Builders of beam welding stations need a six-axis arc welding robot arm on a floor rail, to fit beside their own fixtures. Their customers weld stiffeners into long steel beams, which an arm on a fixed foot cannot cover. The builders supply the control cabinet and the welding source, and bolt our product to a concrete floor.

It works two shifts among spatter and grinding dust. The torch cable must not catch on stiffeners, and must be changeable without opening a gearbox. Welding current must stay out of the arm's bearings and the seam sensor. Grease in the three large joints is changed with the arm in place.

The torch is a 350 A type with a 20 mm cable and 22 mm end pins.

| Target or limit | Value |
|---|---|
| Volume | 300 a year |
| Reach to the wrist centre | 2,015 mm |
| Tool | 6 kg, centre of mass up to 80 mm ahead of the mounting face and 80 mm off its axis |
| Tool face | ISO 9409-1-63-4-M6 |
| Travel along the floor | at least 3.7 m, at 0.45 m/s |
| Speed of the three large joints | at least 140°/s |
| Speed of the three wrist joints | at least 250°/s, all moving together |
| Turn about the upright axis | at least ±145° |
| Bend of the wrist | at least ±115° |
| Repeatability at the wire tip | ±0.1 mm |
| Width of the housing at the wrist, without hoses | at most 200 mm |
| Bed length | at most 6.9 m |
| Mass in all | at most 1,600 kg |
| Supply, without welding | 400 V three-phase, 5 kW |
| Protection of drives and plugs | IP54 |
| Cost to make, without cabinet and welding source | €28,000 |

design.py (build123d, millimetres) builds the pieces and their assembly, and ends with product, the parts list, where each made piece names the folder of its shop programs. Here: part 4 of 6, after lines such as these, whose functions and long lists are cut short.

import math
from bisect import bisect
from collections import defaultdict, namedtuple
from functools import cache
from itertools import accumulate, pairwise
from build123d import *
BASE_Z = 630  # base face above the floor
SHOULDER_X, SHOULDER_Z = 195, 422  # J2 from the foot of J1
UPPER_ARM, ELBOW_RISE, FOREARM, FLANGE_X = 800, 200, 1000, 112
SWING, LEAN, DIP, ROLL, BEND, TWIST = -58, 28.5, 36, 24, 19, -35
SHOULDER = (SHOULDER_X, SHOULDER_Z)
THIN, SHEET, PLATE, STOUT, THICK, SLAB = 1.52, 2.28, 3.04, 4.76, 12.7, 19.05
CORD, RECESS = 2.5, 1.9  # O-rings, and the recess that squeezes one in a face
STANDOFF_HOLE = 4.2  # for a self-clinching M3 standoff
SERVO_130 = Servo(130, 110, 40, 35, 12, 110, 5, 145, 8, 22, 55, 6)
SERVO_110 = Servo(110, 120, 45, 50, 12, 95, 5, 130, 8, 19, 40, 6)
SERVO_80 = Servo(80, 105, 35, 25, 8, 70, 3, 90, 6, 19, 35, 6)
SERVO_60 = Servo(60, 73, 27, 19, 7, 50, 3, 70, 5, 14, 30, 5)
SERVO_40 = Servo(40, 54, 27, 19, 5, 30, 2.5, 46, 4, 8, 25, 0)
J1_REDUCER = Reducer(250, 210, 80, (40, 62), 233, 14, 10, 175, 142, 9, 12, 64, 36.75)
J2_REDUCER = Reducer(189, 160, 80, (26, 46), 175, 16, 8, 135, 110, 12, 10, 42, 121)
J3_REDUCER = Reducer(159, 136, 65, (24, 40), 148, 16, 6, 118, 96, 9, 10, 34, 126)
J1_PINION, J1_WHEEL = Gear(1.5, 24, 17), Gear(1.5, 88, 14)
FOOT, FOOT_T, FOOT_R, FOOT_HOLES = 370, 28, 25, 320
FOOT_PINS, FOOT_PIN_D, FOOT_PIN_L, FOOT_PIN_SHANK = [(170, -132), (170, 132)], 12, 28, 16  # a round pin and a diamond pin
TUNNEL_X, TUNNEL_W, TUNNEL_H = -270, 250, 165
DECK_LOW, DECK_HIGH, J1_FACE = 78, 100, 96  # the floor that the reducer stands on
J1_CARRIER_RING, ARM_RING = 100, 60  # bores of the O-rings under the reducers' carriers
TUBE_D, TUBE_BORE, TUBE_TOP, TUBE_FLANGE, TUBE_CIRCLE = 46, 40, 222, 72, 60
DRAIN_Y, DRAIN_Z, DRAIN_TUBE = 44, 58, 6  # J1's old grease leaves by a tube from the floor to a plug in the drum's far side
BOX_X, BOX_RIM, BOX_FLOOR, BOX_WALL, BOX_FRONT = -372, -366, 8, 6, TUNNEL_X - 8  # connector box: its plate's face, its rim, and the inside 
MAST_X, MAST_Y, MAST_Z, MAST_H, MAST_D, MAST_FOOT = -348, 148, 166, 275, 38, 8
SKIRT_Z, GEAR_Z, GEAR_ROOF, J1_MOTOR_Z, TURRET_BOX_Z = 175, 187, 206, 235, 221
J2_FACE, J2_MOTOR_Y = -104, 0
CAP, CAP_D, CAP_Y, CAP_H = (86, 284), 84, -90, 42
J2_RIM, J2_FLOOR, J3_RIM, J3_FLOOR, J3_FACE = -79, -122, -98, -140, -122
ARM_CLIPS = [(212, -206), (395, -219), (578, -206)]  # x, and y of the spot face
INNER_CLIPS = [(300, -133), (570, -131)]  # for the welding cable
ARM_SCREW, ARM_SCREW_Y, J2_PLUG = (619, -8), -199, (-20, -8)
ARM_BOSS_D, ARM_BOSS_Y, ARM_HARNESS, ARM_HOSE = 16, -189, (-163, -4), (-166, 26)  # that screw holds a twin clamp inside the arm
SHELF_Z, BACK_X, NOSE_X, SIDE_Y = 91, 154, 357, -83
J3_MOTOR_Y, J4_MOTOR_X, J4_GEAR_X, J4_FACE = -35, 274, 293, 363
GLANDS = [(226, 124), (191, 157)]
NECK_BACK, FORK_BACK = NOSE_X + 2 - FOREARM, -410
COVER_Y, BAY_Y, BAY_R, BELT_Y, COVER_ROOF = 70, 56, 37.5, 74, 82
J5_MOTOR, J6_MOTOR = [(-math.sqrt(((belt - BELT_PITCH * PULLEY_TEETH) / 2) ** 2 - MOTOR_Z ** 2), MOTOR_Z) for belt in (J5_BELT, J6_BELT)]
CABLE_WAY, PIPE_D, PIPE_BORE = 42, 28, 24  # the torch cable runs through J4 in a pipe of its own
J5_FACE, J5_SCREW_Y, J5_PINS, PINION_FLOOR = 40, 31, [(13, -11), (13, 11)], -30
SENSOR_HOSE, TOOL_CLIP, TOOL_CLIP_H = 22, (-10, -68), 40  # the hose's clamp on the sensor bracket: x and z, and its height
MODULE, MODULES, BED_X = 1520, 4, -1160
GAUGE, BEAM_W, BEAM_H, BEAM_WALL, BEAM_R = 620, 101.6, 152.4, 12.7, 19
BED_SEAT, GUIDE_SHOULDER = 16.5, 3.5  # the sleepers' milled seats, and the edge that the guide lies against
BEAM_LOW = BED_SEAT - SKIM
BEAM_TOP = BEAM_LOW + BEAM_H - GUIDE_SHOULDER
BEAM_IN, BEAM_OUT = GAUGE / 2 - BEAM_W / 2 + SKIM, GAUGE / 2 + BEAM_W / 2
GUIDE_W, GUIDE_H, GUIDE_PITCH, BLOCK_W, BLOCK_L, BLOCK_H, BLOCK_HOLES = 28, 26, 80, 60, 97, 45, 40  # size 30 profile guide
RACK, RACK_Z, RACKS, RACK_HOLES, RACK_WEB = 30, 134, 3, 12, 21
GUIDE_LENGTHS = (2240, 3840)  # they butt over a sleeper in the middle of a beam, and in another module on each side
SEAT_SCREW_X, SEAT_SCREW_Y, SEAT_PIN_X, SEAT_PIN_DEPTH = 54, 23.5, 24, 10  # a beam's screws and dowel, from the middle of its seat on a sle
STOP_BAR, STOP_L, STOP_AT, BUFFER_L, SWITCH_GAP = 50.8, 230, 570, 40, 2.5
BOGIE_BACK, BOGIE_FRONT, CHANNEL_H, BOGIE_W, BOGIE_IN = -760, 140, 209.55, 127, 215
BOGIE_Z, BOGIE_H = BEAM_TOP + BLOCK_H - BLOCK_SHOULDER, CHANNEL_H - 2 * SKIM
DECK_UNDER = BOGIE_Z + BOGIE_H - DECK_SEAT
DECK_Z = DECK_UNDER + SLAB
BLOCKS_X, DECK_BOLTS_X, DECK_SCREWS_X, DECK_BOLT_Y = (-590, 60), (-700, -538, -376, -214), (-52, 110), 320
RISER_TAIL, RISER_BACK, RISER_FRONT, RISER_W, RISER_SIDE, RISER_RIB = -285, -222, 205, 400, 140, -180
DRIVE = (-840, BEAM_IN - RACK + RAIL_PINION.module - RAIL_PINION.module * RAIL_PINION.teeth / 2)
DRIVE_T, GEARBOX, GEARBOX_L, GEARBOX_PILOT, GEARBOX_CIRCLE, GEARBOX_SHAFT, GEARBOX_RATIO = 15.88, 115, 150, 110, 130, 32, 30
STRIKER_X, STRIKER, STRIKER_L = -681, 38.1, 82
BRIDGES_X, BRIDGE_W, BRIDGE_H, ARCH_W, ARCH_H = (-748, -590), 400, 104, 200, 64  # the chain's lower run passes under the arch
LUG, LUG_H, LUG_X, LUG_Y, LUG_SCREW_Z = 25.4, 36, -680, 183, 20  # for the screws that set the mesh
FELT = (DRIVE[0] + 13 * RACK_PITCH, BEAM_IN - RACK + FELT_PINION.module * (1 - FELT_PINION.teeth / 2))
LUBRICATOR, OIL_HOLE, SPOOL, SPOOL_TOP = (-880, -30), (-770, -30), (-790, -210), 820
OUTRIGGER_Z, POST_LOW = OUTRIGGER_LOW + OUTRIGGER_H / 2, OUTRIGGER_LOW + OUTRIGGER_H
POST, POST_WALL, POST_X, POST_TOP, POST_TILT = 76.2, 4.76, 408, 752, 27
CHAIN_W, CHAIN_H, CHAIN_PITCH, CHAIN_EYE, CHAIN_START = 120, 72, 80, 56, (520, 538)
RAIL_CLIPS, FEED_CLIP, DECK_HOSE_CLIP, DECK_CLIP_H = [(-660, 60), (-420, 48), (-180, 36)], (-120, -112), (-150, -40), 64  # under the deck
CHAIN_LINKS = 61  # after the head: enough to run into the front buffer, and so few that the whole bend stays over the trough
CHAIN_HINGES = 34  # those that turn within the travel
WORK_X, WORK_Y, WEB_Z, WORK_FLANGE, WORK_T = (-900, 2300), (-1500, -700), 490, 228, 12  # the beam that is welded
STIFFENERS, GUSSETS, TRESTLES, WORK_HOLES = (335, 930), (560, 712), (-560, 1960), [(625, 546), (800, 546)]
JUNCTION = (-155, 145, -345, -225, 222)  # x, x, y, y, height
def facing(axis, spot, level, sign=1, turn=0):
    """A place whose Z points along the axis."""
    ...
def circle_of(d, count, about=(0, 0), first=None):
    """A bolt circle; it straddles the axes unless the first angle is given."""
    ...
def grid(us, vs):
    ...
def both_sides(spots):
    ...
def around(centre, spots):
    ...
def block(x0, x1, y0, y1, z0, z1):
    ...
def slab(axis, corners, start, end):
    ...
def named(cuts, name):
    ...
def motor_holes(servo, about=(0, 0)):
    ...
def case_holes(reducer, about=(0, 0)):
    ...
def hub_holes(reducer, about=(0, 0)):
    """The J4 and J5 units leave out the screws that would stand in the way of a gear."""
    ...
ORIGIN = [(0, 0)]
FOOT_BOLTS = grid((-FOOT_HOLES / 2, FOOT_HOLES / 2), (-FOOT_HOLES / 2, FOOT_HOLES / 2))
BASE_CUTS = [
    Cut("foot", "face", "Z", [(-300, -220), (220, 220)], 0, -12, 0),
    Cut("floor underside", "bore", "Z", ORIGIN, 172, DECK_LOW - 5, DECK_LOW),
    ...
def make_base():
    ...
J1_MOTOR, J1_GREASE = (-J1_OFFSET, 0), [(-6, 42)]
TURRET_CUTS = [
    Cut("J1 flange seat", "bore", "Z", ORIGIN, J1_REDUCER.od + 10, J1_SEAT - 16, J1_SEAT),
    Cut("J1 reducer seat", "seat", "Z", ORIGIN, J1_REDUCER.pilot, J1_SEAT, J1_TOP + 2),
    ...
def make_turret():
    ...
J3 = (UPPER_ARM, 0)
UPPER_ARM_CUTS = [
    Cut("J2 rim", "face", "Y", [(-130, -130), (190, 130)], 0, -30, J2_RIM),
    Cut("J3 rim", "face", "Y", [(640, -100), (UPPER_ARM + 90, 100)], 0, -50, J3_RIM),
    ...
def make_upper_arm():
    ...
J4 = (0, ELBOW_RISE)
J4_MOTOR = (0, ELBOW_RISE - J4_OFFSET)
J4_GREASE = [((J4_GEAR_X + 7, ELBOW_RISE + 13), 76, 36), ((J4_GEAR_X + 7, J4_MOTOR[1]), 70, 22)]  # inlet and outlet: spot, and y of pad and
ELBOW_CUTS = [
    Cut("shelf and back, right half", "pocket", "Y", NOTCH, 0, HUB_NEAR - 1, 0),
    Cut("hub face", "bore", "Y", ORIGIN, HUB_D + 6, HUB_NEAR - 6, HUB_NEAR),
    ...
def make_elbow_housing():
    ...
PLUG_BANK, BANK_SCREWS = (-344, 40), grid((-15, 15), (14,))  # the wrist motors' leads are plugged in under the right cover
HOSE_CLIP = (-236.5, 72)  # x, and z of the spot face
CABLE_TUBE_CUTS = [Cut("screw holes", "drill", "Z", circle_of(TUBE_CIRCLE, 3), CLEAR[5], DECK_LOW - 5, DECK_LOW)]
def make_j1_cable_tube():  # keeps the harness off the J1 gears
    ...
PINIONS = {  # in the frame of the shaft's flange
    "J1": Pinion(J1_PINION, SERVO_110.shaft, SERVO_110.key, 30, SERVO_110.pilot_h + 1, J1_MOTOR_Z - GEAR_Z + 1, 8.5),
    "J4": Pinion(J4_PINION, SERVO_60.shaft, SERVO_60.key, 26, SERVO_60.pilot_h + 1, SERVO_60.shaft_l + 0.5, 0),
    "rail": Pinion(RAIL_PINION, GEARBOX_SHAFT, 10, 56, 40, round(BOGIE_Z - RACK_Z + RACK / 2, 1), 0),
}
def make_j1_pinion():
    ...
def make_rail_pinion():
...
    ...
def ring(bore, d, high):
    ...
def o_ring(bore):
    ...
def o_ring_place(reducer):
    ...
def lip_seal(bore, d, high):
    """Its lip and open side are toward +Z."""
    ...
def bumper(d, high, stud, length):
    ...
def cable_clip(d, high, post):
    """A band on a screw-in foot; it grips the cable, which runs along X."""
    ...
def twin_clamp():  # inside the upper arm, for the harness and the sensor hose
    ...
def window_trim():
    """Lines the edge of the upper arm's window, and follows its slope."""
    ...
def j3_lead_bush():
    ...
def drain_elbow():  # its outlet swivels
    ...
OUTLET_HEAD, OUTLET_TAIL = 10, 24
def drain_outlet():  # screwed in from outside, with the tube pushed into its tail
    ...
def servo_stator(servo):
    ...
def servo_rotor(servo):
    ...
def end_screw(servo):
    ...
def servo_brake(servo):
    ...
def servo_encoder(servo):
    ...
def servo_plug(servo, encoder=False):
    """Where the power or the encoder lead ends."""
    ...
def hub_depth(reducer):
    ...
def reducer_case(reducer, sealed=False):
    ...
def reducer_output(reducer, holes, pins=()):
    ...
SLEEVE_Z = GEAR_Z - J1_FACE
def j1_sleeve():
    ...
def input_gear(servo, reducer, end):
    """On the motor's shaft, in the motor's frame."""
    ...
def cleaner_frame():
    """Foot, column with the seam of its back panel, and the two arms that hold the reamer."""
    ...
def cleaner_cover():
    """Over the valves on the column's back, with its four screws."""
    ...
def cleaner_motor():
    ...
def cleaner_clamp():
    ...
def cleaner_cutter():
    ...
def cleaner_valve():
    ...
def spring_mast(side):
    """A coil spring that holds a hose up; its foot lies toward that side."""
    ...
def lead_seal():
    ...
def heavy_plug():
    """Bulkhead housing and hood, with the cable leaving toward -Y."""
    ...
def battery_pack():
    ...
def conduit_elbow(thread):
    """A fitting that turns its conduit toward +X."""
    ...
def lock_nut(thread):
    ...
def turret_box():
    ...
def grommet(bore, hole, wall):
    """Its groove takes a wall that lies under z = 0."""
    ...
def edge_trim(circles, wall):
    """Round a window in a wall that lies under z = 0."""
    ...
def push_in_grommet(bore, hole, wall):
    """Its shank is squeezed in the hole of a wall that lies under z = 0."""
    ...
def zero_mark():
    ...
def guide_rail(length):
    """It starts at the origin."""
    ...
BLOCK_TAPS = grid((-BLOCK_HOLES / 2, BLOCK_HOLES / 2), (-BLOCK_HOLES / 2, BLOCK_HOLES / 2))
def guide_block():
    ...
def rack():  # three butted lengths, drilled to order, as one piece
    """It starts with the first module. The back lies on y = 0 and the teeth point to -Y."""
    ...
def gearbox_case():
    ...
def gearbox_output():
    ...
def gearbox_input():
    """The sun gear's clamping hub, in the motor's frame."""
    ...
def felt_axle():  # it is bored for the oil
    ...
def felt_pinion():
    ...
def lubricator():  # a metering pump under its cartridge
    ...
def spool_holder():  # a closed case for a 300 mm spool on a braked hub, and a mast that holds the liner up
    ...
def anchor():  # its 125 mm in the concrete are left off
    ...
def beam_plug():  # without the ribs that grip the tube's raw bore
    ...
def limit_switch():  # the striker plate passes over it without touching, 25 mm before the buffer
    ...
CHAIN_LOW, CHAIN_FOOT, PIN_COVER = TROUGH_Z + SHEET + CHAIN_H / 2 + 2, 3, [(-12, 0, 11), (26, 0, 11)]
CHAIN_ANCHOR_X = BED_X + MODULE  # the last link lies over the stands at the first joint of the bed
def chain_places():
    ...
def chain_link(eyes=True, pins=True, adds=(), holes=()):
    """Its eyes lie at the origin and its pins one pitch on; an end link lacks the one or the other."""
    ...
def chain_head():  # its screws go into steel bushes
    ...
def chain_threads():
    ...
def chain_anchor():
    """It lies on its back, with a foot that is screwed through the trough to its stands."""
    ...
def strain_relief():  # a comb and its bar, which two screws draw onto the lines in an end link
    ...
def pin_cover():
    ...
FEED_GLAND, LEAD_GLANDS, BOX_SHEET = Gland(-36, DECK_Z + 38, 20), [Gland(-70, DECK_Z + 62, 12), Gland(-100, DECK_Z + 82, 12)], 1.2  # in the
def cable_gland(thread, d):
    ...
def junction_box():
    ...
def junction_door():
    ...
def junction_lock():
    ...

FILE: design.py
def junction_terminals():
    """A DIN rail with terminals and the 24 V supply."""
    x0, x1, y0, y1, high = JUNCTION
    y, z = y1 - BOX_SHEET, DECK_Z + 140
    terminals = [block(x, x + 5.6, y - 48, y - 6, z - 24, z + 24) for x in range(x0 + 30, x0 + 150, 6)]
    return solid_of([block(x0 + 20, x1 - 20, y - 7.5, y, z - 17.5, z + 17.5), *terminals, block(x1 - 110, x1 - 40, y - 62, y - 6, z - 45, z + 45)])


# ---- The work

def work_beam():
    (x0, x1), (near, far), web = WORK_X, WORK_Y, WEB_Z - WORK_T / 2
    top = web + WORK_FLANGE / 2
    flanges = [block(x0, x1, y, y + WORK_T, top - WORK_FLANGE, top) for y in (near - WORK_T, far)]
    plates = [block(x - 4, x + 4, far - 285, far, web, top) for x in STIFFENERS] + [slab("X", [(far, web), (far - 100, web), (far - 10, top), (far, top)], x - 4, x + 4) for x in GUSSETS]
    return solid_of([block(x0, x1, near, far, WEB_Z - WORK_T, WEB_Z), *flanges, *plates], [pierced("Y", WORK_HOLES, 26, far, far + WORK_T)])


def trestle():
    (near, far), top = WORK_Y, WEB_Z - (WORK_T + WORK_FLANGE) / 2
    return solid_of([block(-5, 5, near - 60, far + 70, 0, top), *(block(-90, 90, near - 60, far + 70, z, z + 12) for z in (0, top - 12))])


# ======== Places

FLOOR, BASE = Location(), Pos(0, 0, BASE_Z)
TURRET = BASE * Rot(0, 0, SWING)
UPPER = TURRET * Pos(SHOULDER_X, 0, SHOULDER_Z) * Rot(0, -90 - LEAN, 0)
ELBOW = UPPER * Pos(UPPER_ARM, 0, 0) * Rot(0, 90 + LEAN + DIP, 0)
FORE = ELBOW * Pos(FOREARM, 0, ELBOW_RISE) * Rot(ROLL, 0, 0)
WRIST = FORE * Rot(0, BEND, 0)
TOOL = WRIST * Pos(FLANGE_X, 0, 0) * Rot(TWIST, 0, 0)

J1_UNIT, J1_CARRIER = TURRET * Pos(0, 0, J1_FACE), BASE * Pos(0, 0, J1_FACE)
J2_UNIT, J2_CARRIER = TURRET * facing("Y", SHOULDER, J2_FACE), UPPER * facing("Y", (0, 0), J2_FACE)
J3_UNIT, J3_CARRIER = ELBOW * facing("Y", (0, 0), J3_FACE), UPPER * facing("Y", J3, J3_FACE, 1, 180)
J4_UNIT, J4_CARRIER = ELBOW * facing("X", J4, J4_FACE, -1), FORE * facing("X", (0, 0), J4_FACE - FOREARM, -1)
J5_UNIT, J5_CARRIER = FORE * facing("Y", (0, 0), J5_FACE), WRIST * facing("Y", (0, 0), J5_FACE)
J6_UNIT, CROSS_SHAFT = FORE * facing("Y", (0, 0), -J5_FACE, -1), WRIST * facing("Y", (0, 0), 0, -1)
CENTRE_GEAR_AT, J4_GEAR_AT, GEARBOX_AT = TURRET * Pos(0, 0, GEAR_Z), ELBOW * facing("X", J4, J4_GEAR_X), facing("Z", DRIVE, BOGIE_Z, -1)
DRUM, SPINDLE, FLANGE = WRIST * facing("X", (0, 0), 0), TOOL * facing("X", (0, 0), -FLANGE_X), TOOL * facing("X", (0, 0), 0)
BANK_AT = FORE * facing("Y", PLUG_BANK, -BAY_Y, -1)
CAP_AT, SEAT = TURRET * facing("Y", CAP, CAP_Y, -1), Pos(POST_X, 0, POST_TOP) * Rot(0, POST_TILT, 0)
CLEANER, TRAY = SEAT * Pos(0, 0, SEAT_T), Pos(POST_X + POST / 2, 0, 0)
BOARD_PLACE = BASE * facing("X", BOARD_AT, BOX_X + SPACER_H)
PLUG_PLACES = [BASE * facing("X", spot, BOX_X, -1, 180) for spot in PLUGS]
GLAND_PLACES = [ELBOW * facing("Y", spot, SIDE_Y - PLATE, -1, 218) for spot in GLANDS]
CLIP_H, INNER_CLIP_H, HOSE_H, TRUNK_D = 12, 18, 64, 10
HOSE_CLIP_AT = FORE * facing("Z", (HOSE_CLIP[0], 0), HOSE_CLIP[1], 1, -25)

MODULE_XS = [BED_X + MODULE * (k + 0.5) for k in range(MODULES)]
MODULE_PLACES = [Pos(x, 0, 0) for x in MODULE_XS]
BEAMS = [module * Rot(0, 0, turn) for turn in (0, 180) for module in MODULE_PLACES]
SLEEPERS = [Pos(BED_X + k * MODULE / 2, 0, 0) for k in range(2 * MODULES + 1)]
STANDS = [sleeper * Rot(0, 0, turn) for sleeper in SLEEPERS for turn in (0, 180)]
ANCHOR_STANDS, PLAIN_STANDS = ([stand for stand in STANDS if (stand.position.X == CHAIN_ANCHOR_X) == anchored] for anchored in (True, False))
GUIDES = [Pos(BED_X, GAUGE / 2, BEAM_TOP), Pos(BED_X + MODULES * MODULE, -GAUGE / 2, BEAM_TOP) * Rot(0, 0, 180)]
BEAM_ENDS = [Pos(x, y, BEAM_LOW + BEAM_H / 2) * Rot(0, 0, turn) for x, turn in ((BED_X + 0.5, 0), (BED_X + MODULES * MODULE - 0.5, 180)) for y in (GAUGE / 2, -GAUGE / 2)]
STOP_XS = [x - STOP_AT for x in (MODULE_XS[0], MODULE_XS[-1])]
STOPS = [(Pos(x, STOP_Y, RACK_Z), inward) for x, inward in zip(STOP_XS, (1, -1))]
SWITCHES = [stop * Pos(inward * SWITCH_X, 0, STOP_BAR / 2) for stop, inward in STOPS]
TRAVEL = [round(x + inward * (STOP_L / 2 + BUFFER_L + STRIKER / 2) - STRIKER_X, 2) for x, inward in zip(STOP_XS, (1, -1))]
CHAIN, CHAIN_BODIES = chain_places(), ["carriage", *(f"chain link {min(k, CHAIN_HINGES)}" for k in range(1, CHAIN_LINKS + 1))]
LUGS = [Pos(LUG_X, side * LUG_Y, BOGIE_Z) * Rot(0, 0, turn) for side, turn in ((1, 0), (-1, 180))]
DECK_CLIPS = [facing("Z", spot, DECK_UNDER, -1, turn) for spot, turn in zip(named(DECK_HOLES, "cable clamps").spots, [180] * len(RAIL_CLIPS) + [135, 135])]  # the leads run along their X
FELT_AT, SPOOL_AT, OUTRIGGER = Pos(*FELT, 0) * Rot(0, 0, 90), Pos(*SPOOL, DECK_Z), facing("X", (0, OUTRIGGER_Z), RISER_FRONT)

# Motors: the body that carries it, where its flange lies, its size, and how far its rotor is turned to bring a gear into mesh
Motor = namedtuple("Motor", "body place servo turn")
MOTORS = {
    "Rail": Motor("carriage", GEARBOX_AT * Pos(0, 0, -GEARBOX_L), SERVO_110, 0),
    "J1": Motor("turret", TURRET * facing("Z", J1_MOTOR, J1_MOTOR_Z, -1, -90), SERVO_110, 180 / J1_PINION.teeth),
    "J2": Motor("turret", TURRET * facing("Y", SHOULDER, J2_MOTOR_Y, -1, 90), SERVO_130, 0),
    "J3": Motor("elbow", ELBOW * facing("Y", (0, 0), J3_MOTOR_Y, -1, -90), SERVO_80, 0),
    "J4": Motor("elbow", ELBOW * facing("X", J4_MOTOR, J4_MOTOR_X, 1, 90), SERVO_60, 0),
    "J5": Motor("forearm", FORE * facing("Y", J5_MOTOR, BAY_Y), SERVO_40, 0),
    "J6": Motor("forearm", FORE * facing("Y", J6_MOTOR, -BAY_Y, -1, 180), SERVO_40, 0),
}
ROTOR = {axis: motor.place * Rot(0, 0, motor.turn) for axis, motor in MOTORS.items()}
PULLEYS = {"J5 rotor": ROTOR["J5"] * Pos(0, 0, BELT_Y - BAY_Y), "J5 wave": J5_UNIT * Pos(0, 0, BELT_Y - J5_FACE), "J6 rotor": ROTOR["J6"] * Pos(0, 0, BELT_Y - BAY_Y),
           "J6 wave": J6_UNIT * Pos(0, 0, BELT_Y - J5_FACE)}
J2_GEAR_END, J3_GEAR_END = SERVO_130.shaft_l + 33, SERVO_80.shaft_l + 38
J1_WASHER, J4_WASHER, RAIL_WASHER = (at * Pos(0, 0, PINIONS[axis].end - PINIONS[axis].recess) for axis, at in (("J1", ROTOR["J1"]), ("J4", ROTOR["J4"]), ("rail", GEARBOX_AT)))


# ======== Parts list

IRON, CAST_ALU, ALU, ALU_SHEET, STEEL, SHEET_STEEL = "ductile iron", "aluminium A356", "aluminium 6061-T6", "aluminium 5052-H32", "mild steel S235", "steel DC01"
SHAFT_STEEL, GEAR_STEEL, STAINLESS = "steel C45", "case-hardening steel 16MnCr5", "stainless steel 304"
WHITE, BLACK, GREY, LIGHT_GREY, ORANGE, BLUE = "#e6e9ee paint", "black paint", "#4b4b4d paint", "#d3d6ce paint", "#ee4a22 paint", "#1f5c96 paint"
SERVOS = {  # name, and the grams of stator, rotor, brake and encoder; the J1 and J4 motors close their gear rooms with shaft seals of their own
    SERVO_130: ("AC servo motor 130 frame 3 kW 9.55 N m 3000 rpm (4500 at most), brake 24 V 16 N m, 17-bit absolute encoder", 5800, 2200, 1600, 400),
    SERVO_110: ("AC servo motor 110 frame 1.8 kW 6 N m 3000 rpm (4500 at most), brake 24 V 10 N m, 17-bit absolute encoder, oil-sealed shaft", 4300, 1500, 1100, 400),
    SERVO_80: ("AC servo motor 80 frame 1 kW 3.2 N m 3000 rpm (5000 at most), brake 24 V 4 N m, 17-bit absolute encoder", 2300, 900, 650, 150),
    SERVO_60: ("AC servo motor 60 frame 400 W 1.27 N m 3000 rpm (6000 at most), brake 24 V 1.3 N m, 17-bit absolute encoder, oil-sealed shaft", 950, 400, 320, 80),
    SERVO_40: ("AC servo motor 40 frame 100 W 0.32 N m 3000 rpm (6000 at most), brake 24 V 0.35 N m, 17-bit absolute encoder", 370, 130, 160, 40),
}
J1_NAME, J2_NAME, J3_NAME = "hollow cycloidal reducer size 100C, 36.75:1, 980 N m, tilting 2450 N m", "cycloidal reducer size 100N, 121:1, 1000 N m", "cycloidal reducer size 42N, 126:1, 412 N m"
J4_NAME, J5_NAME, J6_NAME = "large-bore strain wave reducer size 32, 50:1", "sealed flat strain wave reducer size 20, 80:1", "sealed flat strain wave reducer size 20, 50:1"
WRIST_BEARING_NAME, J6_BEARING_NAME = "sealed ball bearing 6809-2RS, 45 x 58 x 7", "sealed crossed roller bearing RA7008UU, 70 x 86 x 8"
FELT_NAME = "felt lubricating pinion, module 3, 18 teeth, on an M10 axle"
GEARBOX_NAME, GUIDE_NAME = "planetary gearbox size 115, 30:1, 230 N m", "profile rail guide size 30"
FEEDER_NAME, TORCH_NAME, SENSOR_NAME = "MIG feeder unit 24 V 80 W", "robot MIG torch 350 A, 30 degree neck", "laser seam sensor 24 V 10 W"
SHOCK_NAME = "torch shock sensor 24 V with endless rotary coupling for 350 A and gas, ISO 9409-1-63"
CLEANER_NAME, JUNCTION_NAME = "pneumatic torch cleaning station 24 V", "steel enclosure 300 x 222 x 120 with terminals and 24 V 120 W supply"
CHAIN_NAME, CHAIN_BLACK = "covered energy chain 120 x 72, 80 pitch, R 150", "#2e2f31 plastic"
SCREW_KINDS = {cap_screw: ("ISO4762", "blackened steel"), button_screw: ("ISO7380", "blackened steel"), hex_bolt: ("ISO4017", "zinc steel"),
               set_screw: ("ISO4026", "blackened steel")}

Part = namedtuple("Part", "bodies places entry")
PARTS = {}


def fit(name, body, places, shape, entry):
    """Enters a part in the list, and gives its copies."""
    places = places if isinstance(places, list) else [places]
    PARTS[name] = Part(body if isinstance(body, list) else [body] * len(places), places, entry)
    return [place * shape for place in places]


def made(name, body, places, shape, material, finish):
    return fit(name, body, places, shape, {"folder": name.lower().replace(" ", "_"), "material": material, "finish": finish})


def bought(name, body, places, shape, what, grams, finish="steel", material="steel", tapped=()):
    return fit(name, body, places, shape, {"bought": what, "grams": grams, "finish": finish, "material": material, **({"threads": tapped} if tapped else {})})


def prop(name, places, shape, what, finish):
    return fit(name, "bed", places, shape, {"bought": what, "finish": finish, "material": "steel", "prop": True})


def standard(name, body, places, shape, what):
    return fit(name, body, places, shape, {"bought": what})


def screws(name, body, places, d, length, kind=cap_screw):
    norm, finish = SCREW_KINDS[kind]
    return fit(name, body, places, kind(d, length), {"bought": f"{norm} M{d}x{length}", "finish": finish})


def o_rings(name, body, places, bore):
    return standard(name, body, places, o_ring(bore), f"ORING {bore}x{CORD}")


def sealing_washers(name, body, places):
    return bought(name, body, places, ring(6.2, 10, 1), "copper sealing washer DIN 7603 A 6 x 10", 0.4, "copper", "copper")

def lip_seals(name, body, places, bore, d, high):
    return bought(name, body, places, lip_seal(bore, d, high), f"NBR lip seal {bore} x {d} x {high}", round((d * d - bore * bore) * high / 900), "black rubber", "rubber")


def grommets(name, body, places, bore, hole, wall):
    return bought(name, body, places, grommet(bore, hole, wall), f"grommet {bore} for a {hole} hole", round(hole * (hole - bore) * (wall + 6) / 550, 1), "black rubber", "rubber")


def sleeves(name, body, places, bore, d, high, what):
    return bought(name, body, places, ring(bore, d, high), what, round((d * d - bore * bore) * high / 1060, 1), "black rubber", "rubber")


def motor(name):
    axis, part = name.split()
    body, place, servo, _ = MOTORS[axis]
    what, grams = SERVOS[servo][0], dict(zip(("stator", "rotor", "brake", "encoder"), SERVOS[servo][1:]))[part]
    if part == "rotor":
        return bought(name, name, ROTOR[axis], servo_rotor(servo), what, grams, tapped=threads("Z", ORIGIN, end_screw(servo), servo.shaft_l, servo.shaft_l - 16) if servo.key else ())
    return bought(name, body, place, {"stator": servo_stator, "brake": servo_brake, "encoder": servo_encoder}[part](servo), what, grams, BLACK)


def within(frames, places):
    return [frame * place for frame in (frames if isinstance(frames, list) else [frames]) for place in places]


def seats(frames, axis, spots, level, sign=1):
    return within(frames, [facing(axis, spot, level, sign) for spot in spots])


def over(frames, cuts, name, lift=0):
    """The places of the screws in those holes."""
    return within(frames, named(cuts, name).places(lift))


def turret_plugs(lift=0):
    return [place for name in ("J1 grease plug", "J2 grease plug", "skirt plug") for place in over(TURRET, TURRET_CUTS, name, lift)]


def arm_plugs(lift=0):
    return over(UPPER, UPPER_ARM_CUTS, "J2 grease plug", lift) + over(UPPER, UPPER_ARM_CUTS, "J3 grease plug", lift)


def elbow_plugs(lift=0):
    return over(ELBOW, ELBOW_CUTS, "J3 grease plug", lift) + [ELBOW * facing("Y", spot, pad + lift) for spot, pad, _ in J4_GREASE]


def motor_seats(axis):
    return seats(MOTORS[axis].place, "Z", motor_holes(MOTORS[axis].servo), -MOTORS[axis].servo.flange, -1)


def hub_threads(reducer):
    return threads("Z", hub_holes(reducer), reducer.hub_screw, 0, hub_depth(reducer))


def stud(d, length):
    return threads("Z", ORIGIN, d, 0, -length, True)


def copies(*names):
    return [f"{name}-{k + 1}" for name in names for k in range(len(PARTS[name].places))]


def servo_parts(axis):
    return [f"{axis} {part}" for part in ("stator", "rotor", "brake", "encoder")]


def spot_in(frame, spot=(0, 0, 0)):
    return [round(v, 3) for v in (frame * Pos(spot)).position]


def way_in(frame, direction):
    return [round(v, 6) for v in (frame * Pos(direction)).position - frame.position]


UP, DOWN, AHEAD, BEHIND, LEFT, RIGHT = (0, 0, 1), (0, 0, -1), (1, 0, 0), (-1, 0, 0), (0, 1, 0), (0, -1, 0)


def put(name, travel, direction=UP):
    """Steps that bring a part's copies in, each along that direction of its own."""
    steps = defaultdict(list)
    for copy, place in zip(copies(name), PARTS[name].places):
        steps[tuple(way_in(place, direction))].append(copy)
    return [{"put": names, "from": list(heading), "travel": travel} for heading, names in steps.items()]


def put_unit(names, travel, direction=UP):
    """The parts of a bought unit go in together."""
    return [{"put": copies(*names), "from": way_in(PARTS[names[0]].places[0], direction), "travel": travel}]


def first(*names):
    return [{"put": copies(*names)}]


def fasten(*names):
    return [step for name in names for step in put(name, int(PARTS[name].entry["bought"].split("x")[-1]) + 12)]


def group(name, frame, direction, travel, *steps):
    """What is built aside, and the step that brings it in."""
    return [{"group": name, "steps": sum(steps, [])}, {"put": ["@" + name], "from": way_in(frame, direction), "travel": travel}]


def hinge(name, on, moves, frame, axis=UP, limits=None, pose=0):
    return {"name": name, "type": "hinge", "on": on, "moves": moves, "at": spot_in(frame), "axis": way_in(frame, axis), **({"range": [limit - pose for limit in limits]} if limits else {})}


def cable(d, *runs, finish="black rubber"):
    """A cable through runs of (body, frame, points). Where a clamp, gland or bush holds it, a point ends with that direction."""
    points = [(body, Vector(spot_in(frame, spot[:3]))) for body, frame, *spots in runs for spot in spots]
    held = [way_in(frame, spot[3]) if spot[3:] else None for _, frame, *spots in runs for spot in spots]
    legs = [(b - a).normalized() for (_, a), (_, b) in pairwise(points)]
    ways = [given or (a + b).normalized() for given, a, b in zip(held, legs[:1] + legs, legs + legs[-1:])]
    return {"d": d, "finish": finish, "through": [[body, [round(v, 1) for v in at], [round(v, 3) for v in heading]] for (body, at), heading in zip(points, ways)]}


def socket(axis, encoder=False, lead=16):
    """The last run of a lead, straight into a motor's plug; without a lead-in the plug is an angled one."""
    x, y, z = servo_plug(MOTORS[axis].servo, encoder)
    return MOTORS[axis].body, MOTORS[axis].place, *[(x, y + lead, z)] * (lead > 0), (x, y, z)


if __name__ == "__main__":
    assembly = Compound(children=[
        # Bed
        *made("Sleeper", "bed", SLEEPERS, make_sleeper(), STEEL, GREY),  # Sleeper
        *made("Bed beam", "bed", BEAMS, make_bed_beam(), STEEL, GREY),  # Bed beam
        *standard("Beam pin", "bed", seats(BEAMS, "Z", BEAM_PINS, BED_SEAT - SEAT_PIN_DEPTH), dowel(10, 20), "ISO2338 10x20"),  # Beam pin
        *screws("Beam screw", "bed", seats(BEAMS, "Z", BEAM_SCREWS, BEAM_FLOOR), 10, 25),  # Beam screw
        *bought("Floor anchor", "bed", seats(SLEEPERS, "Z", ANCHORS, 0), anchor(), "bonded floor anchor M16 with nut and washer", 130, "zinc steel"),  # Floor anchor
        *screws("Levelling screw", "bed", over(SLEEPERS, SLEEPER_CUTS, "levelling screws", 40 - SLAB), 16, 40, hex_bolt),  # Levelling screw
        *screws("Bed earth screw", "bed", over(SLEEPERS[0], SLEEPER_CUTS, "earth screw"), 8, 16, hex_bolt),  # Bed earth screw
        *bought("Beam plug", "bed", BEAM_ENDS, beam_plug(), "plug for 152.4 x 101.6 tube", 90, "black plastic", "HDPE"),  # Beam plug
        *bought("Guide rail", "bed", within(GUIDES, [Pos(GUIDE_LENGTHS[0], 0, 0)]), guide_rail(GUIDE_LENGTHS[1]), f"{GUIDE_NAME}, rail {GUIDE_LENGTHS[1]}, one end matched", 17200),  # Guide rail
        *bought("Short guide rail", "bed", GUIDES, guide_rail(GUIDE_LENGTHS[0]), f"{GUIDE_NAME}, rail {GUIDE_LENGTHS[0]}, one end matched", 10000),  # Short guide rail
        *screws("Guide screw", "bed", over(BEAMS, BEAM_CUTS, "guide screws", GUIDE_H - 12), 8, 25),  # Guide screw
        *made("Rack ledge", "bed", MODULE_PLACES[:RACKS], make_rack_ledge(), STEEL, GREY),  # Rack ledge
        *screws("Ledge screw", "bed", over(MODULE_PLACES[:RACKS], LEDGE_CUTS, "beam screws"), 8, 30),  # Ledge screw
        *bought("Rack", "bed", Pos(MODULE_XS[0], BEAM_IN, RACK_Z), rack(), "rack module 3, 30 x 30, hardened, 4560 long", 27900, "blackened steel"),  # Rack
        *screws("Rack screw", "bed", over(MODULE_PLACES[:RACKS], LEDGE_CUTS, "rack screws", RACK_WEB), 8, 30),  # Rack screw
        *made("Guide cover", "bed", BEAMS, make_guide_cover(), SHEET_STEEL, ORANGE),  # Guide cover
        *screws("Guide cover screw", "bed", over(BEAMS, BEAM_CUTS, "cover screws", SHEET), 6, 12, button_screw),  # Guide cover screw
        *made("Trough stand", "bed", STANDS, make_trough_stand(), STEEL, BLACK),  # Trough stand
        *screws("Stand screw", "bed", over(SLEEPERS, SLEEPER_CUTS, "stand screws", STOUT), 8, 20),  # Stand screw
        *made("Chain trough", "bed", MODULE_PLACES, make_chain_trough(), SHEET_STEEL, BLACK),  # Chain trough
        *screws("Trough screw", "bed", [seat for seat in over(PLAIN_STANDS, STAND_CUTS, "trough screws", SHEET) if 0 < seat.position.X - BED_X < MODULES * MODULE], 6, 12, button_screw),  # Trough screw
        *made("Stop block", "bed", [stop for stop, _ in STOPS], make_stop_block(), STEEL, "blackened steel"),  # Stop block
        *screws("Stop bolt", "bed", over([stop for stop, _ in STOPS], STOP_CUTS, "bolt holes"), 8, 60),  # Stop bolt
        *bought("Rail buffer", "bed", [stop * facing("X", (0, 0), inward * STOP_L / 2, inward) for stop, inward in STOPS], bumper(40, BUFFER_L, 8, 10), "buffer 40 x 40, M8", 70, "black rubber", "rubber", stud(8, 10)),  # Rail buffer
        *bought("Limit switch", "bed", SWITCHES, limit_switch(), "inductive limit switch 24 V, 5 mm range", 60, "black plastic", "PBT-GF30"),  # Limit switch
        *screws("Switch screw", "bed", seats(SWITCHES, "Z", grid((0,), (-15, 15)), 6), 5, 14),  # Switch screw
        *bought("Chain anchor", CHAIN_BODIES[-1], CHAIN[-1], chain_anchor(), CHAIN_NAME, 260, CHAIN_BLACK, "PA6-GF30"),  # Chain anchor
        *screws("Chain anchor screw", "bed", over(ANCHOR_STANDS, STAND_CUTS, "trough screws", SHEET + CHAIN_FOOT), 6, 12, button_screw),  # Chain anchor screw
        *bought("Chain link", CHAIN_BODIES[1:-1], CHAIN[1:-1], chain_link(), CHAIN_NAME, 200, CHAIN_BLACK, "PA6-GF30"),  # Chain link
        *bought("Chain pin cover", CHAIN_BODIES[1:] * 2, [link * facing("Y", (0, 0), side * CHAIN_W / 2, side) for side in (1, -1) for link in CHAIN[1:]], pin_cover(), CHAIN_NAME, 3, "#e2583c plastic", "PA6"),  # Chain pin cover
        *bought("Chain head", "carriage", CHAIN[0], chain_head(), CHAIN_NAME, 250, CHAIN_BLACK, "PA6-GF30", chain_threads()),  # Chain head
        *bought("Chain strain relief", ["carriage", CHAIN_BODIES[-1]], [CHAIN[0], CHAIN[-1] * Pos(CHAIN_PITCH, 0, 0)], strain_relief(), CHAIN_NAME, 90, CHAIN_BLACK, "PA6-GF30"),  # Chain strain relief
        # Carriage
        *bought("Guide block", "carriage", seats(FLOOR, "Z", both_sides(grid(BLOCKS_X, (GAUGE / 2,))), BEAM_TOP), guide_block(), GUIDE_NAME + ", block", 880, tapped=threads("Z", BLOCK_TAPS, 8, BLOCK_H, BLOCK_H - 10)),  # Guide block
        *made("Far bogie", "carriage", FLOOR, make_far_bogie(), STEEL, BLACK),  # Far bogie
        *made("Near bogie", "carriage", Rot(0, 0, 180), make_near_bogie(), STEEL, BLACK),  # Near bogie
        *screws("Block screw", "carriage", seats(FLOOR, "Z", both_sides(BLOCK_SCREWS), BOGIE_Z + BOGIE_WALL), 8, 20),  # Block screw
        *made("Drive plate", "carriage", FLOOR, make_drive_plate(), STEEL, BLACK),  # Drive plate
        *made("Striker plate", "carriage", FLOOR, make_striker_plate(), STEEL, BLACK),  # Striker plate
        *made("Drive bridge", "carriage", [facing("X", (0, BOGIE_Z), x) for x in BRIDGES_X], make_drive_bridge(), STEEL, BLACK),  # Drive bridge
        *standard("Drive plate washer", "carriage", seats(FLOOR, "Z", both_sides(DRIVE_SCREWS), BOGIE_Z + BOGIE_WALL), ring(10.5, 20, 2), "ISO7089 M10"),  # Drive plate washer
        *screws("Drive plate screw", "carriage", seats(FLOOR, "Z", both_sides(DRIVE_SCREWS), BOGIE_Z + BOGIE_WALL + 2), 10, 30),  # Drive plate screw
        *made("Jack lug", "carriage", LUGS, make_jack_lug(), STEEL, BLACK),  # Jack lug
        *screws("Jack screw", "carriage", seats(LUGS, "Y", [(0, LUG_SCREW_Z)], BOGIE_IN - LUG_Y - 60, -1), 10, 60, hex_bolt),  # Jack screw
        *standard("Jack nut", "carriage", over(LUGS, LUG_CUTS, "jack screw"), hex_nut(10, 16, 8.4), "ISO4032 M10"),  # Jack nut
        *bought("Felt pinion axle", "carriage", FELT_AT, felt_axle(), FELT_NAME, 150, tapped=threads("Z", ORIGIN, 10, DRIVE_Z, BOGIE_Z, True)),  # Felt pinion axle
        *bought("Felt pinion", "felt pinion", FELT_AT, felt_pinion(), FELT_NAME, 30, "#b8b0a0 plastic", "felt"),  # Felt pinion
        *bought("Lubricator", "carriage", Pos(*LUBRICATOR, DECK_Z), lubricator(), "automatic lubricator 24 V, 250 ml, five outlets", 1100, "black plastic", "PA6"),  # Lubricator
        *screws("Lubricator screw", "carriage", over(FLOOR, DECK_HOLES, "lubricator", 6), 6, 16),  # Lubricator screw
        *grommets("Oil line grommet", "carriage", Pos(*OIL_HOLE, DECK_Z), 22, OIL_HOLE_D, SLAB),  # Oil line grommet
        *made("Striker", "carriage", Pos(STRIKER_X, STOP_Y, DRIVE_Z), make_striker(), STEEL, BLACK),  # Striker
        *bought("Rail gearbox", "carriage", GEARBOX_AT, gearbox_case(), GEARBOX_NAME, 6200, tapped=threads("Z", circle_of(GEARBOX_CIRCLE, 4), 8, 0, -18) + threads("Z", motor_holes(SERVO_110), 8, -GEARBOX_L, 18 - GEARBOX_L)),  # Rail gearbox
        *bought("Rail gearbox output", "rail pinion", GEARBOX_AT, gearbox_output(), GEARBOX_NAME, 2600, tapped=threads("Z", ORIGIN, 12, PINIONS["rail"].end - 0.5, PINIONS["rail"].end - 30)),  # Rail gearbox output
        *bought("Rail gearbox input", "Rail rotor", ROTOR["Rail"], gearbox_input(), GEARBOX_NAME, 400),  # Rail gearbox input
        *screws("Gearbox screw", "carriage", seats(FLOOR, "Z", GEARBOX_SCREWS, DRIVE_Z, -1), 8, 30),  # Gearbox screw
        *made("Rail pinion", "rail pinion", GEARBOX_AT, make_rail_pinion(), GEAR_STEEL, "steel"),  # Rail pinion
        *bought("Rail pinion washer", "rail pinion", RAIL_WASHER, ring(13.5, 44, 4), "washer DIN 440 M12", 43),  # Rail pinion washer
        *screws("Rail pinion screw", "rail pinion", RAIL_WASHER * Pos(0, 0, 4), 12, 30),  # Rail pinion screw
        *made("Pinion guard", "carriage", FLOOR, make_pinion_guard(), SHEET_STEEL, BLACK),  # Pinion guard
        *screws("Guard screw", "carriage", seats(FLOOR, "Z", GUARD_SCREWS, DRIVE_Z - THIN, -1), 6, 12, button_screw),  # Guard screw
        *motor("Rail stator"),  # Rail stator
        *motor("Rail rotor"),  # Rail rotor
        *motor("Rail brake"),  # Rail brake
        *motor("Rail encoder"),  # Rail encoder
        *screws("Rail motor screw", "carriage", motor_seats("Rail"), 8, 25),  # Rail motor screw
        *made("Deck", "carriage", FLOOR, make_deck(), STEEL, GREY),  # Deck
        *standard("Deck washer", "carriage", seats(FLOOR, "Z", DECK_BOLTS, DECK_Z), ring(13, 24, 2.5), "ISO7089 M12"),  # Deck washer
        *screws("Deck bolt", "carriage", seats(FLOOR, "Z", DECK_BOLTS, DECK_Z + 2.5), 12, 35, hex_bolt),  # Deck bolt
        *bought("Deck screw", "carriage", over(FLOOR, DECK_CUTS, "screw seats", -LOW_HEAD - 0.5), low_head_screw(12, 25), "low head cap screw DIN 7984 M12x25", 30, "blackened steel", tapped=stud(12, 25)),  # Deck screw
        *bought("Deck cable clamp", "carriage", DECK_CLIPS[:-1], cable_clip(18, DECK_CLIP_H, 10), f"rubber-lined cable clamp 18 on a post of {DECK_CLIP_H}, M6 foot", 55, "blackened steel", "steel", stud(6, 11)),  # Deck cable clamp
        *bought("Deck hose clamp", "carriage", DECK_CLIPS[-1], cable_clip(SENSOR_HOSE, DECK_CLIP_H, 10), f"rubber-lined hose clamp 22 on a post of {DECK_CLIP_H}, M6 foot", 60, "blackened steel", "steel", stud(6, 11)),  # Deck hose clamp
        *grommets("Deck grommet", "carriage", Pos(0, 0, DECK_Z), 64, DECK_HOLE, SLAB),  # Deck grommet
        *bought("Deck slot trim", "carriage", Pos(0, 0, DECK_Z), edge_trim(DECK_SLOT, SLAB), "rubber edge trim for 19 mm plate", 20, "black rubber", "rubber"),  # Deck slot trim
        *bought("Spool holder", "carriage", SPOOL_AT, spool_holder(), "enclosed wire spool holder with liner mast, and a 15 kg spool", 20000, BLACK),  # Spool holder
        *screws("Spool holder screw", "carriage", over(FLOOR, DECK_HOLES, "spool holder", 5), 8, 20),  # Spool holder screw
        *made("Riser end", "carriage", [facing("X", (0, DECK_Z), x) for x in (RISER_BACK + THICK / 2, RISER_FRONT - THICK / 2)], make_riser_end(), STEEL, BLACK),  # Riser end
        *bought("Riser grommet", "carriage", [facing("X", (0, OUTRIGGER_Z), x) for x in (RISER_FRONT, RISER_BACK + THICK)], edge_trim(RISER_WINDOW, THICK), "rubber edge trim for 12.7 mm plate", 18, "black rubber", "rubber"),  # Riser grommet
        *made("Riser side", "carriage", [facing("Y", ((RISER_BACK + RISER_FRONT) / 2, DECK_Z), side * (RISER_SIDE - THICK / 2), -1) for side in (1, -1)], make_riser_side(), STEEL, BLACK),  # Riser side
        *made("Riser rib", "carriage", [facing("X", (side * (RISER_W / 2 + RISER_SIDE) / 2, DECK_Z), RISER_RIB) for side in (1, -1)], make_riser_rib(), STEEL, BLACK),  # Riser rib
        *made("Riser top", "carriage", FLOOR, make_riser_top(), STEEL, BLACK),  # Riser top
        *made("Outrigger", "carriage", OUTRIGGER, make_outrigger(), STEEL, BLACK),  # Outrigger
        *made("Cleaner post", "carriage", Pos(POST_X, 0, 0), make_cleaner_post(), STEEL, BLACK),  # Cleaner post
        *made("Cleaner seat", "carriage", SEAT, make_cleaner_seat(), STEEL, BLACK),  # Cleaner seat
        *bought("Post grommet", "carriage", facing("Z", (POST_X, 0), POST_LOW - POST_WALL, -1), push_in_grommet(6, LEAD_HOLE, POST_WALL), "push-in grommet 6 for a 14 hole", 2, "black rubber", "rubber"),  # Post grommet
        *bought("Lead grommet", "carriage", facing("X", (0, LEAD_Z), POST_X - POST / 2, -1), push_in_grommet(6, LEAD_HOLE, POST_WALL), "push-in grommet 6 for a 14 hole", 2, "black rubber", "rubber"),  # Lead grommet
        *made("Chain bracket", "carriage", FLOOR, make_chain_bracket(), STEEL, BLACK),  # Chain bracket
        *screws("Chain screw", "carriage", [facing("Y", spot, side * (CHAIN_W / 2 + CHAIN_SHEET), side) for side in (1, -1) for spot in CHAIN_SCREWS], 8, 14, button_screw),  # Chain screw
        *made("Spatter tray", "carriage", TRAY, make_spatter_tray(), STAINLESS, "stainless steel"),  # Spatter tray
        *screws("Tray screw", "carriage", over(Pos(POST_X, 0, 0), POST_CUTS, "tray screws", PLATE), 4, 8, button_screw),  # Tray screw
        *bought("Cleaner frame", "carriage", CLEANER, cleaner_frame(), CLEANER_NAME, 4500, BLUE, "aluminium"),  # Cleaner frame
        *bought("Cleaner cover", "carriage", CLEANER, cleaner_cover(), CLEANER_NAME, 40, "#a9b1b6 paint", "aluminium"),  # Cleaner cover
        *bought("Cleaner motor", "carriage", CLEANER, cleaner_motor(), CLEANER_NAME, 2400, WHITE, "aluminium"),  # Cleaner motor
        *bought("Cleaner clamp", "carriage", CLEANER, cleaner_clamp(), CLEANER_NAME, 600, "#d9d2bd paint", "aluminium"),  # Cleaner clamp
        *bought("Cleaner wire cutter", "carriage", CLEANER, cleaner_cutter(), CLEANER_NAME, 1400, "#a09e99 paint", "aluminium"),  # Cleaner wire cutter
        *bought("Cleaner valve", "carriage", CLEANER, cleaner_valve(), CLEANER_NAME, 150, "chrome", "brass"),  # Cleaner valve
        *screws("Cleaner screw", "carriage", over(SEAT, SEAT_CUTS, "cleaner screws", 10), 8, 20),  # Cleaner screw
        *bought("Junction box", "carriage", FLOOR, junction_box(), JUNCTION_NAME, 1600, LIGHT_GREY),  # Junction box
        *bought("Junction terminals", "carriage", FLOOR, junction_terminals(), JUNCTION_NAME, 900, "grey plastic", "PA6"),  # Junction terminals
        *bought("Junction door", "carriage", FLOOR, junction_door(), JUNCTION_NAME, 780, LIGHT_GREY),  # Junction door
        *bought("Junction lock", "carriage", FLOOR, junction_lock(), JUNCTION_NAME, 90, "#77797a paint", "zinc"),  # Junction lock
        *screws("Junction screw", "carriage", over(FLOOR, DECK_HOLES, "junction box", BOX_SHEET), 6, 12, button_screw),  # Junction screw
        *bought("Feed gland", "carriage", seats(FLOOR, "Y", [FEED_GLAND], JUNCTION[3]), cable_gland(20, 12), "cable gland M20 x 1.5, 10 to 14 mm, IP68", 12, "grey plastic", "PA6", threads("Z", ORIGIN, 20, 0, -8, True, 1.5)),  # Feed gland
        *bought("Feed gland nut", "carriage", seats(FLOOR, "Y", [FEED_GLAND], JUNCTION[3] - BOX_SHEET, -1), lock_nut(20), "lock nut M20 x 1.5", 2, "black plastic", "PA6", threads("Z", ORIGIN, 20, 0, 5, False, 1.5)),  # Feed gland nut
        *bought("Lead gland", "carriage", seats(FLOOR, "Y", LEAD_GLANDS, JUNCTION[3]), cable_gland(12, 6), "cable gland M12 x 1.5, 3 to 6.5 mm, IP68", 4, "grey plastic", "PA6", threads("Z", ORIGIN, 12, 0, -8, True, 1.5)),  # Lead gland
        *bought("Lead gland nut", "carriage", seats(FLOOR, "Y", LEAD_GLANDS, JUNCTION[3] - BOX_SHEET, -1), lock_nut(12), "lock nut M12 x 1.5", 1, "black plastic", "PA6", threads("Z", ORIGIN, 12, 0, 5, False, 1.5)),  # Lead gland nut
        # Base
        *made("Base", "carriage", BASE, make_base(), IRON, BLACK),  # Base
        *standard("Foot pin", "carriage", seats(BASE, "Z", FOOT_PINS[:1], -FOOT_PIN_SHANK), dowel(FOOT_PIN_D, FOOT_PIN_L), f"ISO2338 {FOOT_PIN_D}x{FOOT_PIN_L}"),  # Foot pin
        *bought("Diamond pin", "carriage", seats(BASE, "Z", FOOT_PINS[1:], -FOOT_PIN_SHANK), diamond_pin(), "diamond dowel pin, hardened and ground, head 12 e7 x 12, shank 12 p6 x 16", 20),  # Diamond pin

        *screws("Foot bolt", "carriage", seats(BASE, "Z", FOOT_BOLTS, FOOT_T - 2), 16, 50),  # Foot bolt
        *made("Connector box", "carriage", BASE, make_connector_box(), CAST_ALU, BLACK),  # Connector box
        *screws("Connector box screw", "carriage", over(BASE, BASE_CUTS, "box screws", TUNNEL_X - BOX_FRONT), 5, 18),  # Connector box screw
        *screws("Base earth screw", "carriage", over(BASE, BASE_CUTS, "earth screw", TUNNEL_X - BOX_FRONT), 5, 18),  # Base earth screw
        *bought("Lead seal", "carriage", BASE * facing("X", BOX_WAY, BOX_FRONT), lead_seal(), "split cable entry seal for six leads, IP54", 50, "black rubber", "rubber"),  # Lead seal
        *made("Box gasket", "carriage", BASE, make_box_gasket(), "rubber", "black rubber"),  # Box gasket
        *made("Connector plate", "carriage", BASE, make_connector_plate(), STEEL, BLACK),  # Connector plate
        *screws("Connector plate screw", "carriage", over(BASE, BOX_CUTS, "plate screws", BOX_RIM - BOX_X), 5, 16, button_screw),  # Connector plate screw
        *bought("Heavy plug", "carriage", PLUG_PLACES, heavy_plug(), "heavy connector size 16B, 32 poles and earth, keyed, 500 V 16 A", 420, "#2e2f31 paint", "aluminium"),  # Heavy plug
        *screws("Plug screw", "carriage", over(BASE, LID_CUTS, "plug screws", 5), 4, 10),  # Plug screw
        *made("Battery board", "carriage", BOARD_PLACE, make_battery_board(), "FR4", "green plastic"),  # Battery board
        *standard("Board spacer", "carriage", seats(BOARD_PLACE, "Z", BOARD_HOLES, -SPACER_H), ring(3, STANDOFF_HOLE, SPACER_H), f"STANDOFF M3x{SPACER_H}"),  # Board spacer
        *screws("Board screw", "carriage", seats(BOARD_PLACE, "Z", BOARD_HOLES, BOARD[2]), 3, 6),  # Board screw
        *bought("Encoder battery", "carriage", BASE * facing("X", BATTERY_AT, BOX_FRONT, -1), battery_pack(), "encoder battery 3.6 V 7.2 Ah, primary lithium cells with fuse", 90, "black plastic", "ABS"),  # Encoder battery
        *screws("Battery screw", "carriage", seats(BASE, "X", around(BATTERY_AT, BATTERY_EARS), BOX_FRONT - 9, -1), 4, 16, button_screw),  # Battery screw
        *bought("Near mast", "carriage", BASE * Pos(MAST_X, -MAST_Y, MAST_Z), spring_mast(1), "spring hose holder 38 x 275, right hand", 620, BLACK),  # Near mast
        *bought("Far mast", "carriage", BASE * Pos(MAST_X, MAST_Y, MAST_Z), spring_mast(-1), "spring hose holder 38 x 275, left hand", 620, BLACK),  # Far mast
        *screws("Mast screw", "carriage", over(BASE, BOX_CUTS, "mast screws", MAST_FOOT), 8, 22, button_screw),  # Mast screw
        # J1
        *bought("J1 reducer case", "turret", J1_UNIT, reducer_case(J1_REDUCER, True), J1_NAME, 7300),  # J1 reducer case
        *bought("J1 reducer carrier", "carriage", J1_CARRIER, reducer_output(J1_REDUCER, hub_holes(J1_REDUCER)), J1_NAME, 11200, tapped=hub_threads(J1_REDUCER)),  # J1 reducer carrier
        *bought("J1 reducer input", "J1 centre gear", J1_UNIT, j1_sleeve(), J1_NAME, 1000, tapped=threads("Z", SLEEVE_SCREWS, 5, SLEEVE_Z, J1_REDUCER.length + 1)),  # J1 reducer input
        *o_rings("J1 O-ring", "turret", J1_UNIT * o_ring_place(J1_REDUCER), J1_REDUCER.pilot - 4),  # J1 O-ring
        *o_rings("J1 carrier ring", "carriage", J1_CARRIER * Pos(0, 0, -RECESS / 2), J1_CARRIER_RING),  # J1 carrier ring
        *screws("J1 case bolt", "turret", seats(J1_UNIT, "Z", case_holes(J1_REDUCER), J1_REDUCER.flange[0], -1), 10, 40),  # J1 case bolt
        *screws("J1 carrier bolt", "carriage", over(BASE, BASE_CUTS, "reducer bolts"), 12, 40),  # J1 carrier bolt
        *made("J1 centre gear", "J1 centre gear", CENTRE_GEAR_AT, make_j1_centre_gear(), GEAR_STEEL, "steel"),  # J1 centre gear
        *screws("Centre gear screw", "J1 centre gear", over(CENTRE_GEAR_AT, CENTRE_GEAR_CUTS, "screw holes"), 5, 16),  # Centre gear screw
        *made("J1 cable tube", "carriage", BASE, make_j1_cable_tube(), SHAFT_STEEL, "blackened steel"),  # J1 cable tube
        *screws("Cable tube screw", "carriage", over(BASE, CABLE_TUBE_CUTS, "screw holes"), 5, 14),  # Cable tube screw
        *o_rings("Cable tube ring", "carriage", BASE * Pos(0, 0, DECK_LOW + RECESS / 2), TUBE_D),  # Cable tube ring
        *bought("Drain elbow", "carriage", BASE * facing("Z", (0, DRAIN_Y), DECK_LOW, -1, -90), drain_elbow(), "push-in swivel elbow M6 for 6 mm tube", 16, "brass", "brass", stud(6, 7)),  # Drain elbow
        *bought("Drain outlet", "carriage", over(BASE, BASE_CUTS, "grease outlet"), drain_outlet(), "bulkhead union M12, 6 mm tube to M6", 26, "brass", "brass", stud(12, 11) + threads("Z", ORIGIN, 6, OUTLET_HEAD, 0)),  # Drain outlet
        *sealing_washers("Base plug washer", "carriage", over(BASE, BASE_CUTS, "grease outlet", OUTLET_HEAD)),  # Base plug washer
        *screws("Base grease plug", "carriage", over(BASE, BASE_CUTS, "grease outlet", OUTLET_HEAD + 1), 6, 8),  # Base grease plug
        *lip_seals("J1 lip seal", "turret", TURRET * facing("Z", (0, 0), GEAR_ROOF + 8, -1), TUBE_D, 62, 8),  # J1 lip seal
        *screws("J1 stop screw", "carriage", over(BASE, BASE_CUTS, "stop screw"), 16, 20),  # J1 stop screw
        *sleeves("J1 bumper", "carriage", over(BASE, BASE_CUTS, "stop screw"), 23.4, 30, 16, "polyurethane sleeve 30 x 16"),  # J1 bumper
        *made("Turret", "turret", TURRET, make_turret(), IRON, WHITE),  # Turret
        *motor("J1 stator"),  # J1 stator
        *motor("J1 rotor"),  # J1 rotor
        *motor("J1 brake"),  # J1 brake
        *motor("J1 encoder"),  # J1 encoder
        *screws("J1 motor screw", "turret", motor_seats("J1"), 8, 25),  # J1 motor screw
        *made("J1 pinion", "J1 rotor", ROTOR["J1"], make_j1_pinion(), GEAR_STEEL, "steel"),  # J1 pinion
        *bought("J1 pinion washer", "J1 rotor", J1_WASHER, ring(6.6, 22, 2), "washer DIN 440 M6", 5),  # J1 pinion washer
        *screws("J1 pinion screw", "J1 rotor", J1_WASHER * Pos(0, 0, 2), 6, 16),  # J1 pinion screw
        *made("Harness cap", "turret", CAP_AT, make_harness_cap(), "ASA", "black plastic"),  # Harness cap
        *screws("Harness cap screw", "turret", within(CAP_AT, CAP_HOLES.places()), 4, 10),  # Harness cap screw
        *sleeves("Harness sleeve", "turret", CAP_AT * facing("X", (0, CAP_ARCH), 32), 30, 2 * CAP_ARCH + 0.8, 12, "rubber sleeve for 30 mm conduit"),  # Harness sleeve
        *bought("Turret box", "turret", TURRET, turret_box(), "terminal box for the signal trunk", 380, BLACK, "aluminium"),  # Turret box
        *screws("Turret box screw", "turret", over(TURRET, TURRET_CUTS, "box screws", 10), 5, 20),  # Turret box screw
        # J2
        *bought("J2 reducer case", "turret", J2_UNIT, reducer_case(J2_REDUCER, True), J2_NAME, 4300),  # J2 reducer case
        *bought("J2 reducer carrier", "upper arm", J2_CARRIER, reducer_output(J2_REDUCER, hub_holes(J2_REDUCER)), J2_NAME, 9000, tapped=hub_threads(J2_REDUCER)),  # J2 reducer carrier
        *bought("J2 reducer input", "J2 rotor", ROTOR["J2"], input_gear(SERVO_130, J2_REDUCER, J2_GEAR_END), J2_NAME, 600),  # J2 reducer input
        *sealing_washers("J2 draw washer", "J2 rotor", ROTOR["J2"] * Pos(0, 0, J2_GEAR_END)),  # J2 draw washer
        *screws("J2 draw screw", "J2 rotor", ROTOR["J2"] * Pos(0, 0, J2_GEAR_END + 1), 6, 45),  # J2 draw screw
        *o_rings("J2 O-ring", "turret", J2_UNIT * o_ring_place(J2_REDUCER), J2_REDUCER.pilot - 4),  # J2 O-ring
        *lip_seals("J2 lip seal", "turret", TURRET * facing("Y", SHOULDER, J2_MOTOR_Y - 7, -1), 40, 58, 8),  # J2 lip seal
        *screws("J2 case bolt", "turret", seats(J2_UNIT, "Z", case_holes(J2_REDUCER), J2_REDUCER.flange[0], -1), 8, 35),  # J2 case bolt
        *screws("J2 carrier bolt", "upper arm", over(UPPER, UPPER_ARM_CUTS, "J2 bolts"), 10, 35),  # J2 carrier bolt
        *motor("J2 stator"),  # J2 stator
        *motor("J2 rotor"),  # J2 rotor
        *motor("J2 brake"),  # J2 brake
        *motor("J2 encoder"),  # J2 encoder
        *screws("J2 motor screw", "turret", motor_seats("J2"), 8, 25),  # J2 motor screw
        *sealing_washers("Turret plug washer", "turret", turret_plugs()),  # Turret plug washer
        *screws("Turret grease plug", "turret", turret_plugs(1), 6, 8, button_screw),  # Turret grease plug
        *made("Upper arm", "upper arm", UPPER, make_upper_arm(), IRON, WHITE),  # Upper arm
        *o_rings("Arm carrier ring", "upper arm", [J2_CARRIER * Pos(0, 0, -RECESS / 2), J3_CARRIER * Pos(0, 0, -RECESS / 2)], ARM_RING),  # Arm carrier ring
        *sealing_washers("Arm plug washer", "upper arm", arm_plugs()),  # Arm plug washer
        *screws("Arm grease plug", "upper arm", arm_plugs(1), 6, 8, button_screw),  # Arm grease plug
        *screws("J2 stop screw", "upper arm", over(UPPER, UPPER_ARM_CUTS, "J2 stop screw"), 16, 20),  # J2 stop screw
        *sleeves("J2 bumper", "upper arm", over(UPPER, UPPER_ARM_CUTS, "J2 stop screw"), 23.4, 30, 16, "polyurethane sleeve 30 x 16"),  # J2 bumper
        *screws("J3 stop screw", "upper arm", over(UPPER, UPPER_ARM_CUTS, "J3 stop screw"), 12, 16),  # J3 stop screw
        *sleeves("J3 bumper", "upper arm", over(UPPER, UPPER_ARM_CUTS, "J3 stop screw"), 17.5, 24, 12, "polyurethane sleeve 24 x 12"),  # J3 bumper
        *bought("Cable clip", "upper arm", [UPPER * facing("Y", (x, 0), y, -1) for x, y in ARM_CLIPS], cable_clip(TRUNK_D, CLIP_H, 8), f"cable clip {TRUNK_D}, M6 foot", 6, "black plastic", "PA6", stud(6, 11)),  # Cable clip
        *bought("Welding cable clip", "upper arm", [UPPER * facing("Y", (x, 0), y) for x, y in INNER_CLIPS], cable_clip(22, INNER_CLIP_H, 10), "rubber-lined cable clamp 22, M6 foot", 30, "blackened steel", "steel", stud(6, 11)),  # Welding cable clip
        *bought("Twin clamp", "upper arm", UPPER, twin_clamp(), "twin cable clamp 30 and 22, M6 insert", 25, "black plastic", "PA6", threads("Y", [ARM_SCREW], 6, ARM_BOSS_Y, ARM_BOSS_Y + 8)),  # Twin clamp
        *screws("Twin clamp screw", "upper arm", over(UPPER, UPPER_ARM_CUTS, "clamp screw"), 6, 16, button_screw),  # Twin clamp screw
        *bought("Window trim", "upper arm", UPPER, window_trim(), "rubber edge trim for a 7 mm wall", 10, "black rubber", "rubber"),  # Window trim
        # J3
        *bought("J3 reducer case", "elbow", J3_UNIT, reducer_case(J3_REDUCER, True), J3_NAME, 2100),  # J3 reducer case
        *bought("J3 reducer carrier", "upper arm", J3_CARRIER, reducer_output(J3_REDUCER, hub_holes(J3_REDUCER)), J3_NAME, 3850, tapped=hub_threads(J3_REDUCER)),  # J3 reducer carrier
        *bought("J3 reducer input", "J3 rotor", ROTOR["J3"], input_gear(SERVO_80, J3_REDUCER, J3_GEAR_END), J3_NAME, 350),  # J3 reducer input
        *sealing_washers("J3 draw washer", "J3 rotor", ROTOR["J3"] * Pos(0, 0, J3_GEAR_END)),  # J3 draw washer
        *screws("J3 draw screw", "J3 rotor", ROTOR["J3"] * Pos(0, 0, J3_GEAR_END + 1), 6, 50),  # J3 draw screw
        *o_rings("J3 O-ring", "elbow", J3_UNIT * o_ring_place(J3_REDUCER), J3_REDUCER.pilot - 4),  # J3 O-ring
        *lip_seals("J3 lip seal", "elbow", ELBOW * facing("Y", (0, 0), J3_MOTOR_Y - 5, -1), 32, 47, 7),  # J3 lip seal
        *screws("J3 case bolt", "elbow", seats(J3_UNIT, "Z", case_holes(J3_REDUCER), J3_REDUCER.flange[0], -1), 6, 30),  # J3 case bolt
        *screws("J3 carrier bolt", "upper arm", over(UPPER, UPPER_ARM_CUTS, "J3 bolts"), 10, 35),  # J3 carrier bolt
        *motor("J3 stator"),  # J3 stator
        *motor("J3 rotor"),  # J3 rotor
        *motor("J3 brake"),  # J3 brake
        *motor("J3 encoder"),  # J3 encoder
        *screws("J3 motor screw", "elbow", motor_seats("J3"), 6, 18),  # J3 motor screw
        *made("Elbow housing", "elbow", ELBOW, make_elbow_housing(), CAST_ALU, WHITE),  # Elbow housing
        *sealing_washers("Elbow plug washer", "elbow", elbow_plugs()),  # Elbow plug washer
        *screws("Elbow grease plug", "elbow", elbow_plugs(1), 6, 8, button_screw),  # Elbow grease plug
        *bought("J3 lead bush", "elbow", ELBOW, j3_lead_bush(), "slit sealing insert for a 26 hole, leads of 8 and 6, IP54", 7, "black rubber", "rubber"),  # J3 lead bush
        *made("Elbow back cover", "elbow", ELBOW, make_elbow_back_cover(), ALU_SHEET, WHITE),  # Elbow back cover
        *screws("Back cover screw", "elbow", over(ELBOW, ELBOW_CUTS, "back screws", PLATE), 5, 12, button_screw),  # Back cover screw
        *grommets("Back cover grommet", "elbow", ELBOW * facing("X", J4, BACK_X), PIPE_D, BACK_HOLE, PLATE),  # Back cover grommet
        *made("Elbow side cover", "elbow", ELBOW, make_elbow_side_cover(), ALU_SHEET, WHITE),  # Elbow side cover
        *screws("Side cover screw", "elbow", over(ELBOW, ELBOW_CUTS, "side screws", PLATE), 5, 10, button_screw),  # Side cover screw
        *bought("Harness fitting", "elbow", GLAND_PLACES[0], conduit_elbow(32), "conduit elbow M32", 45, "black plastic", "PA6", threads("Z", ORIGIN, 32, 0, -11, True, 1.5)),  # Harness fitting
        *bought("Harness lock nut", "elbow", GLAND_PLACES[0] * facing("Z", (0, 0), -PLATE, -1), lock_nut(32), "lock nut M32 x 1.5", 5, "black plastic", "PA6", threads("Z", ORIGIN, 32, 0, 5, False, 1.5)),  # Harness lock nut
        *bought("Lead fitting", "elbow", GLAND_PLACES[1], conduit_elbow(20), "conduit elbow M20", 16, "black plastic", "PA6", threads("Z", ORIGIN, 20, 0, -11, True, 1.5)),  # Lead fitting
        *bought("Lead lock nut", "elbow", GLAND_PLACES[1] * facing("Z", (0, 0), -PLATE, -1), lock_nut(20), "lock nut M20 x 1.5", 2, "black plastic", "PA6", threads("Z", ORIGIN, 20, 0, 5, False, 1.5)),  # Lead lock nut
        *bought("Zero mark", ["elbow", "forearm"], [ELBOW * facing("Y", (NOSE_X - 7.5, ELBOW_RISE), -79, -1), FORE * facing("Y", (NECK_BACK + 7.5, 0), -74, -1)], zero_mark(), "self-adhesive zero mark 10 x 24", 1, BLACK, "aluminium"),  # Zero mark
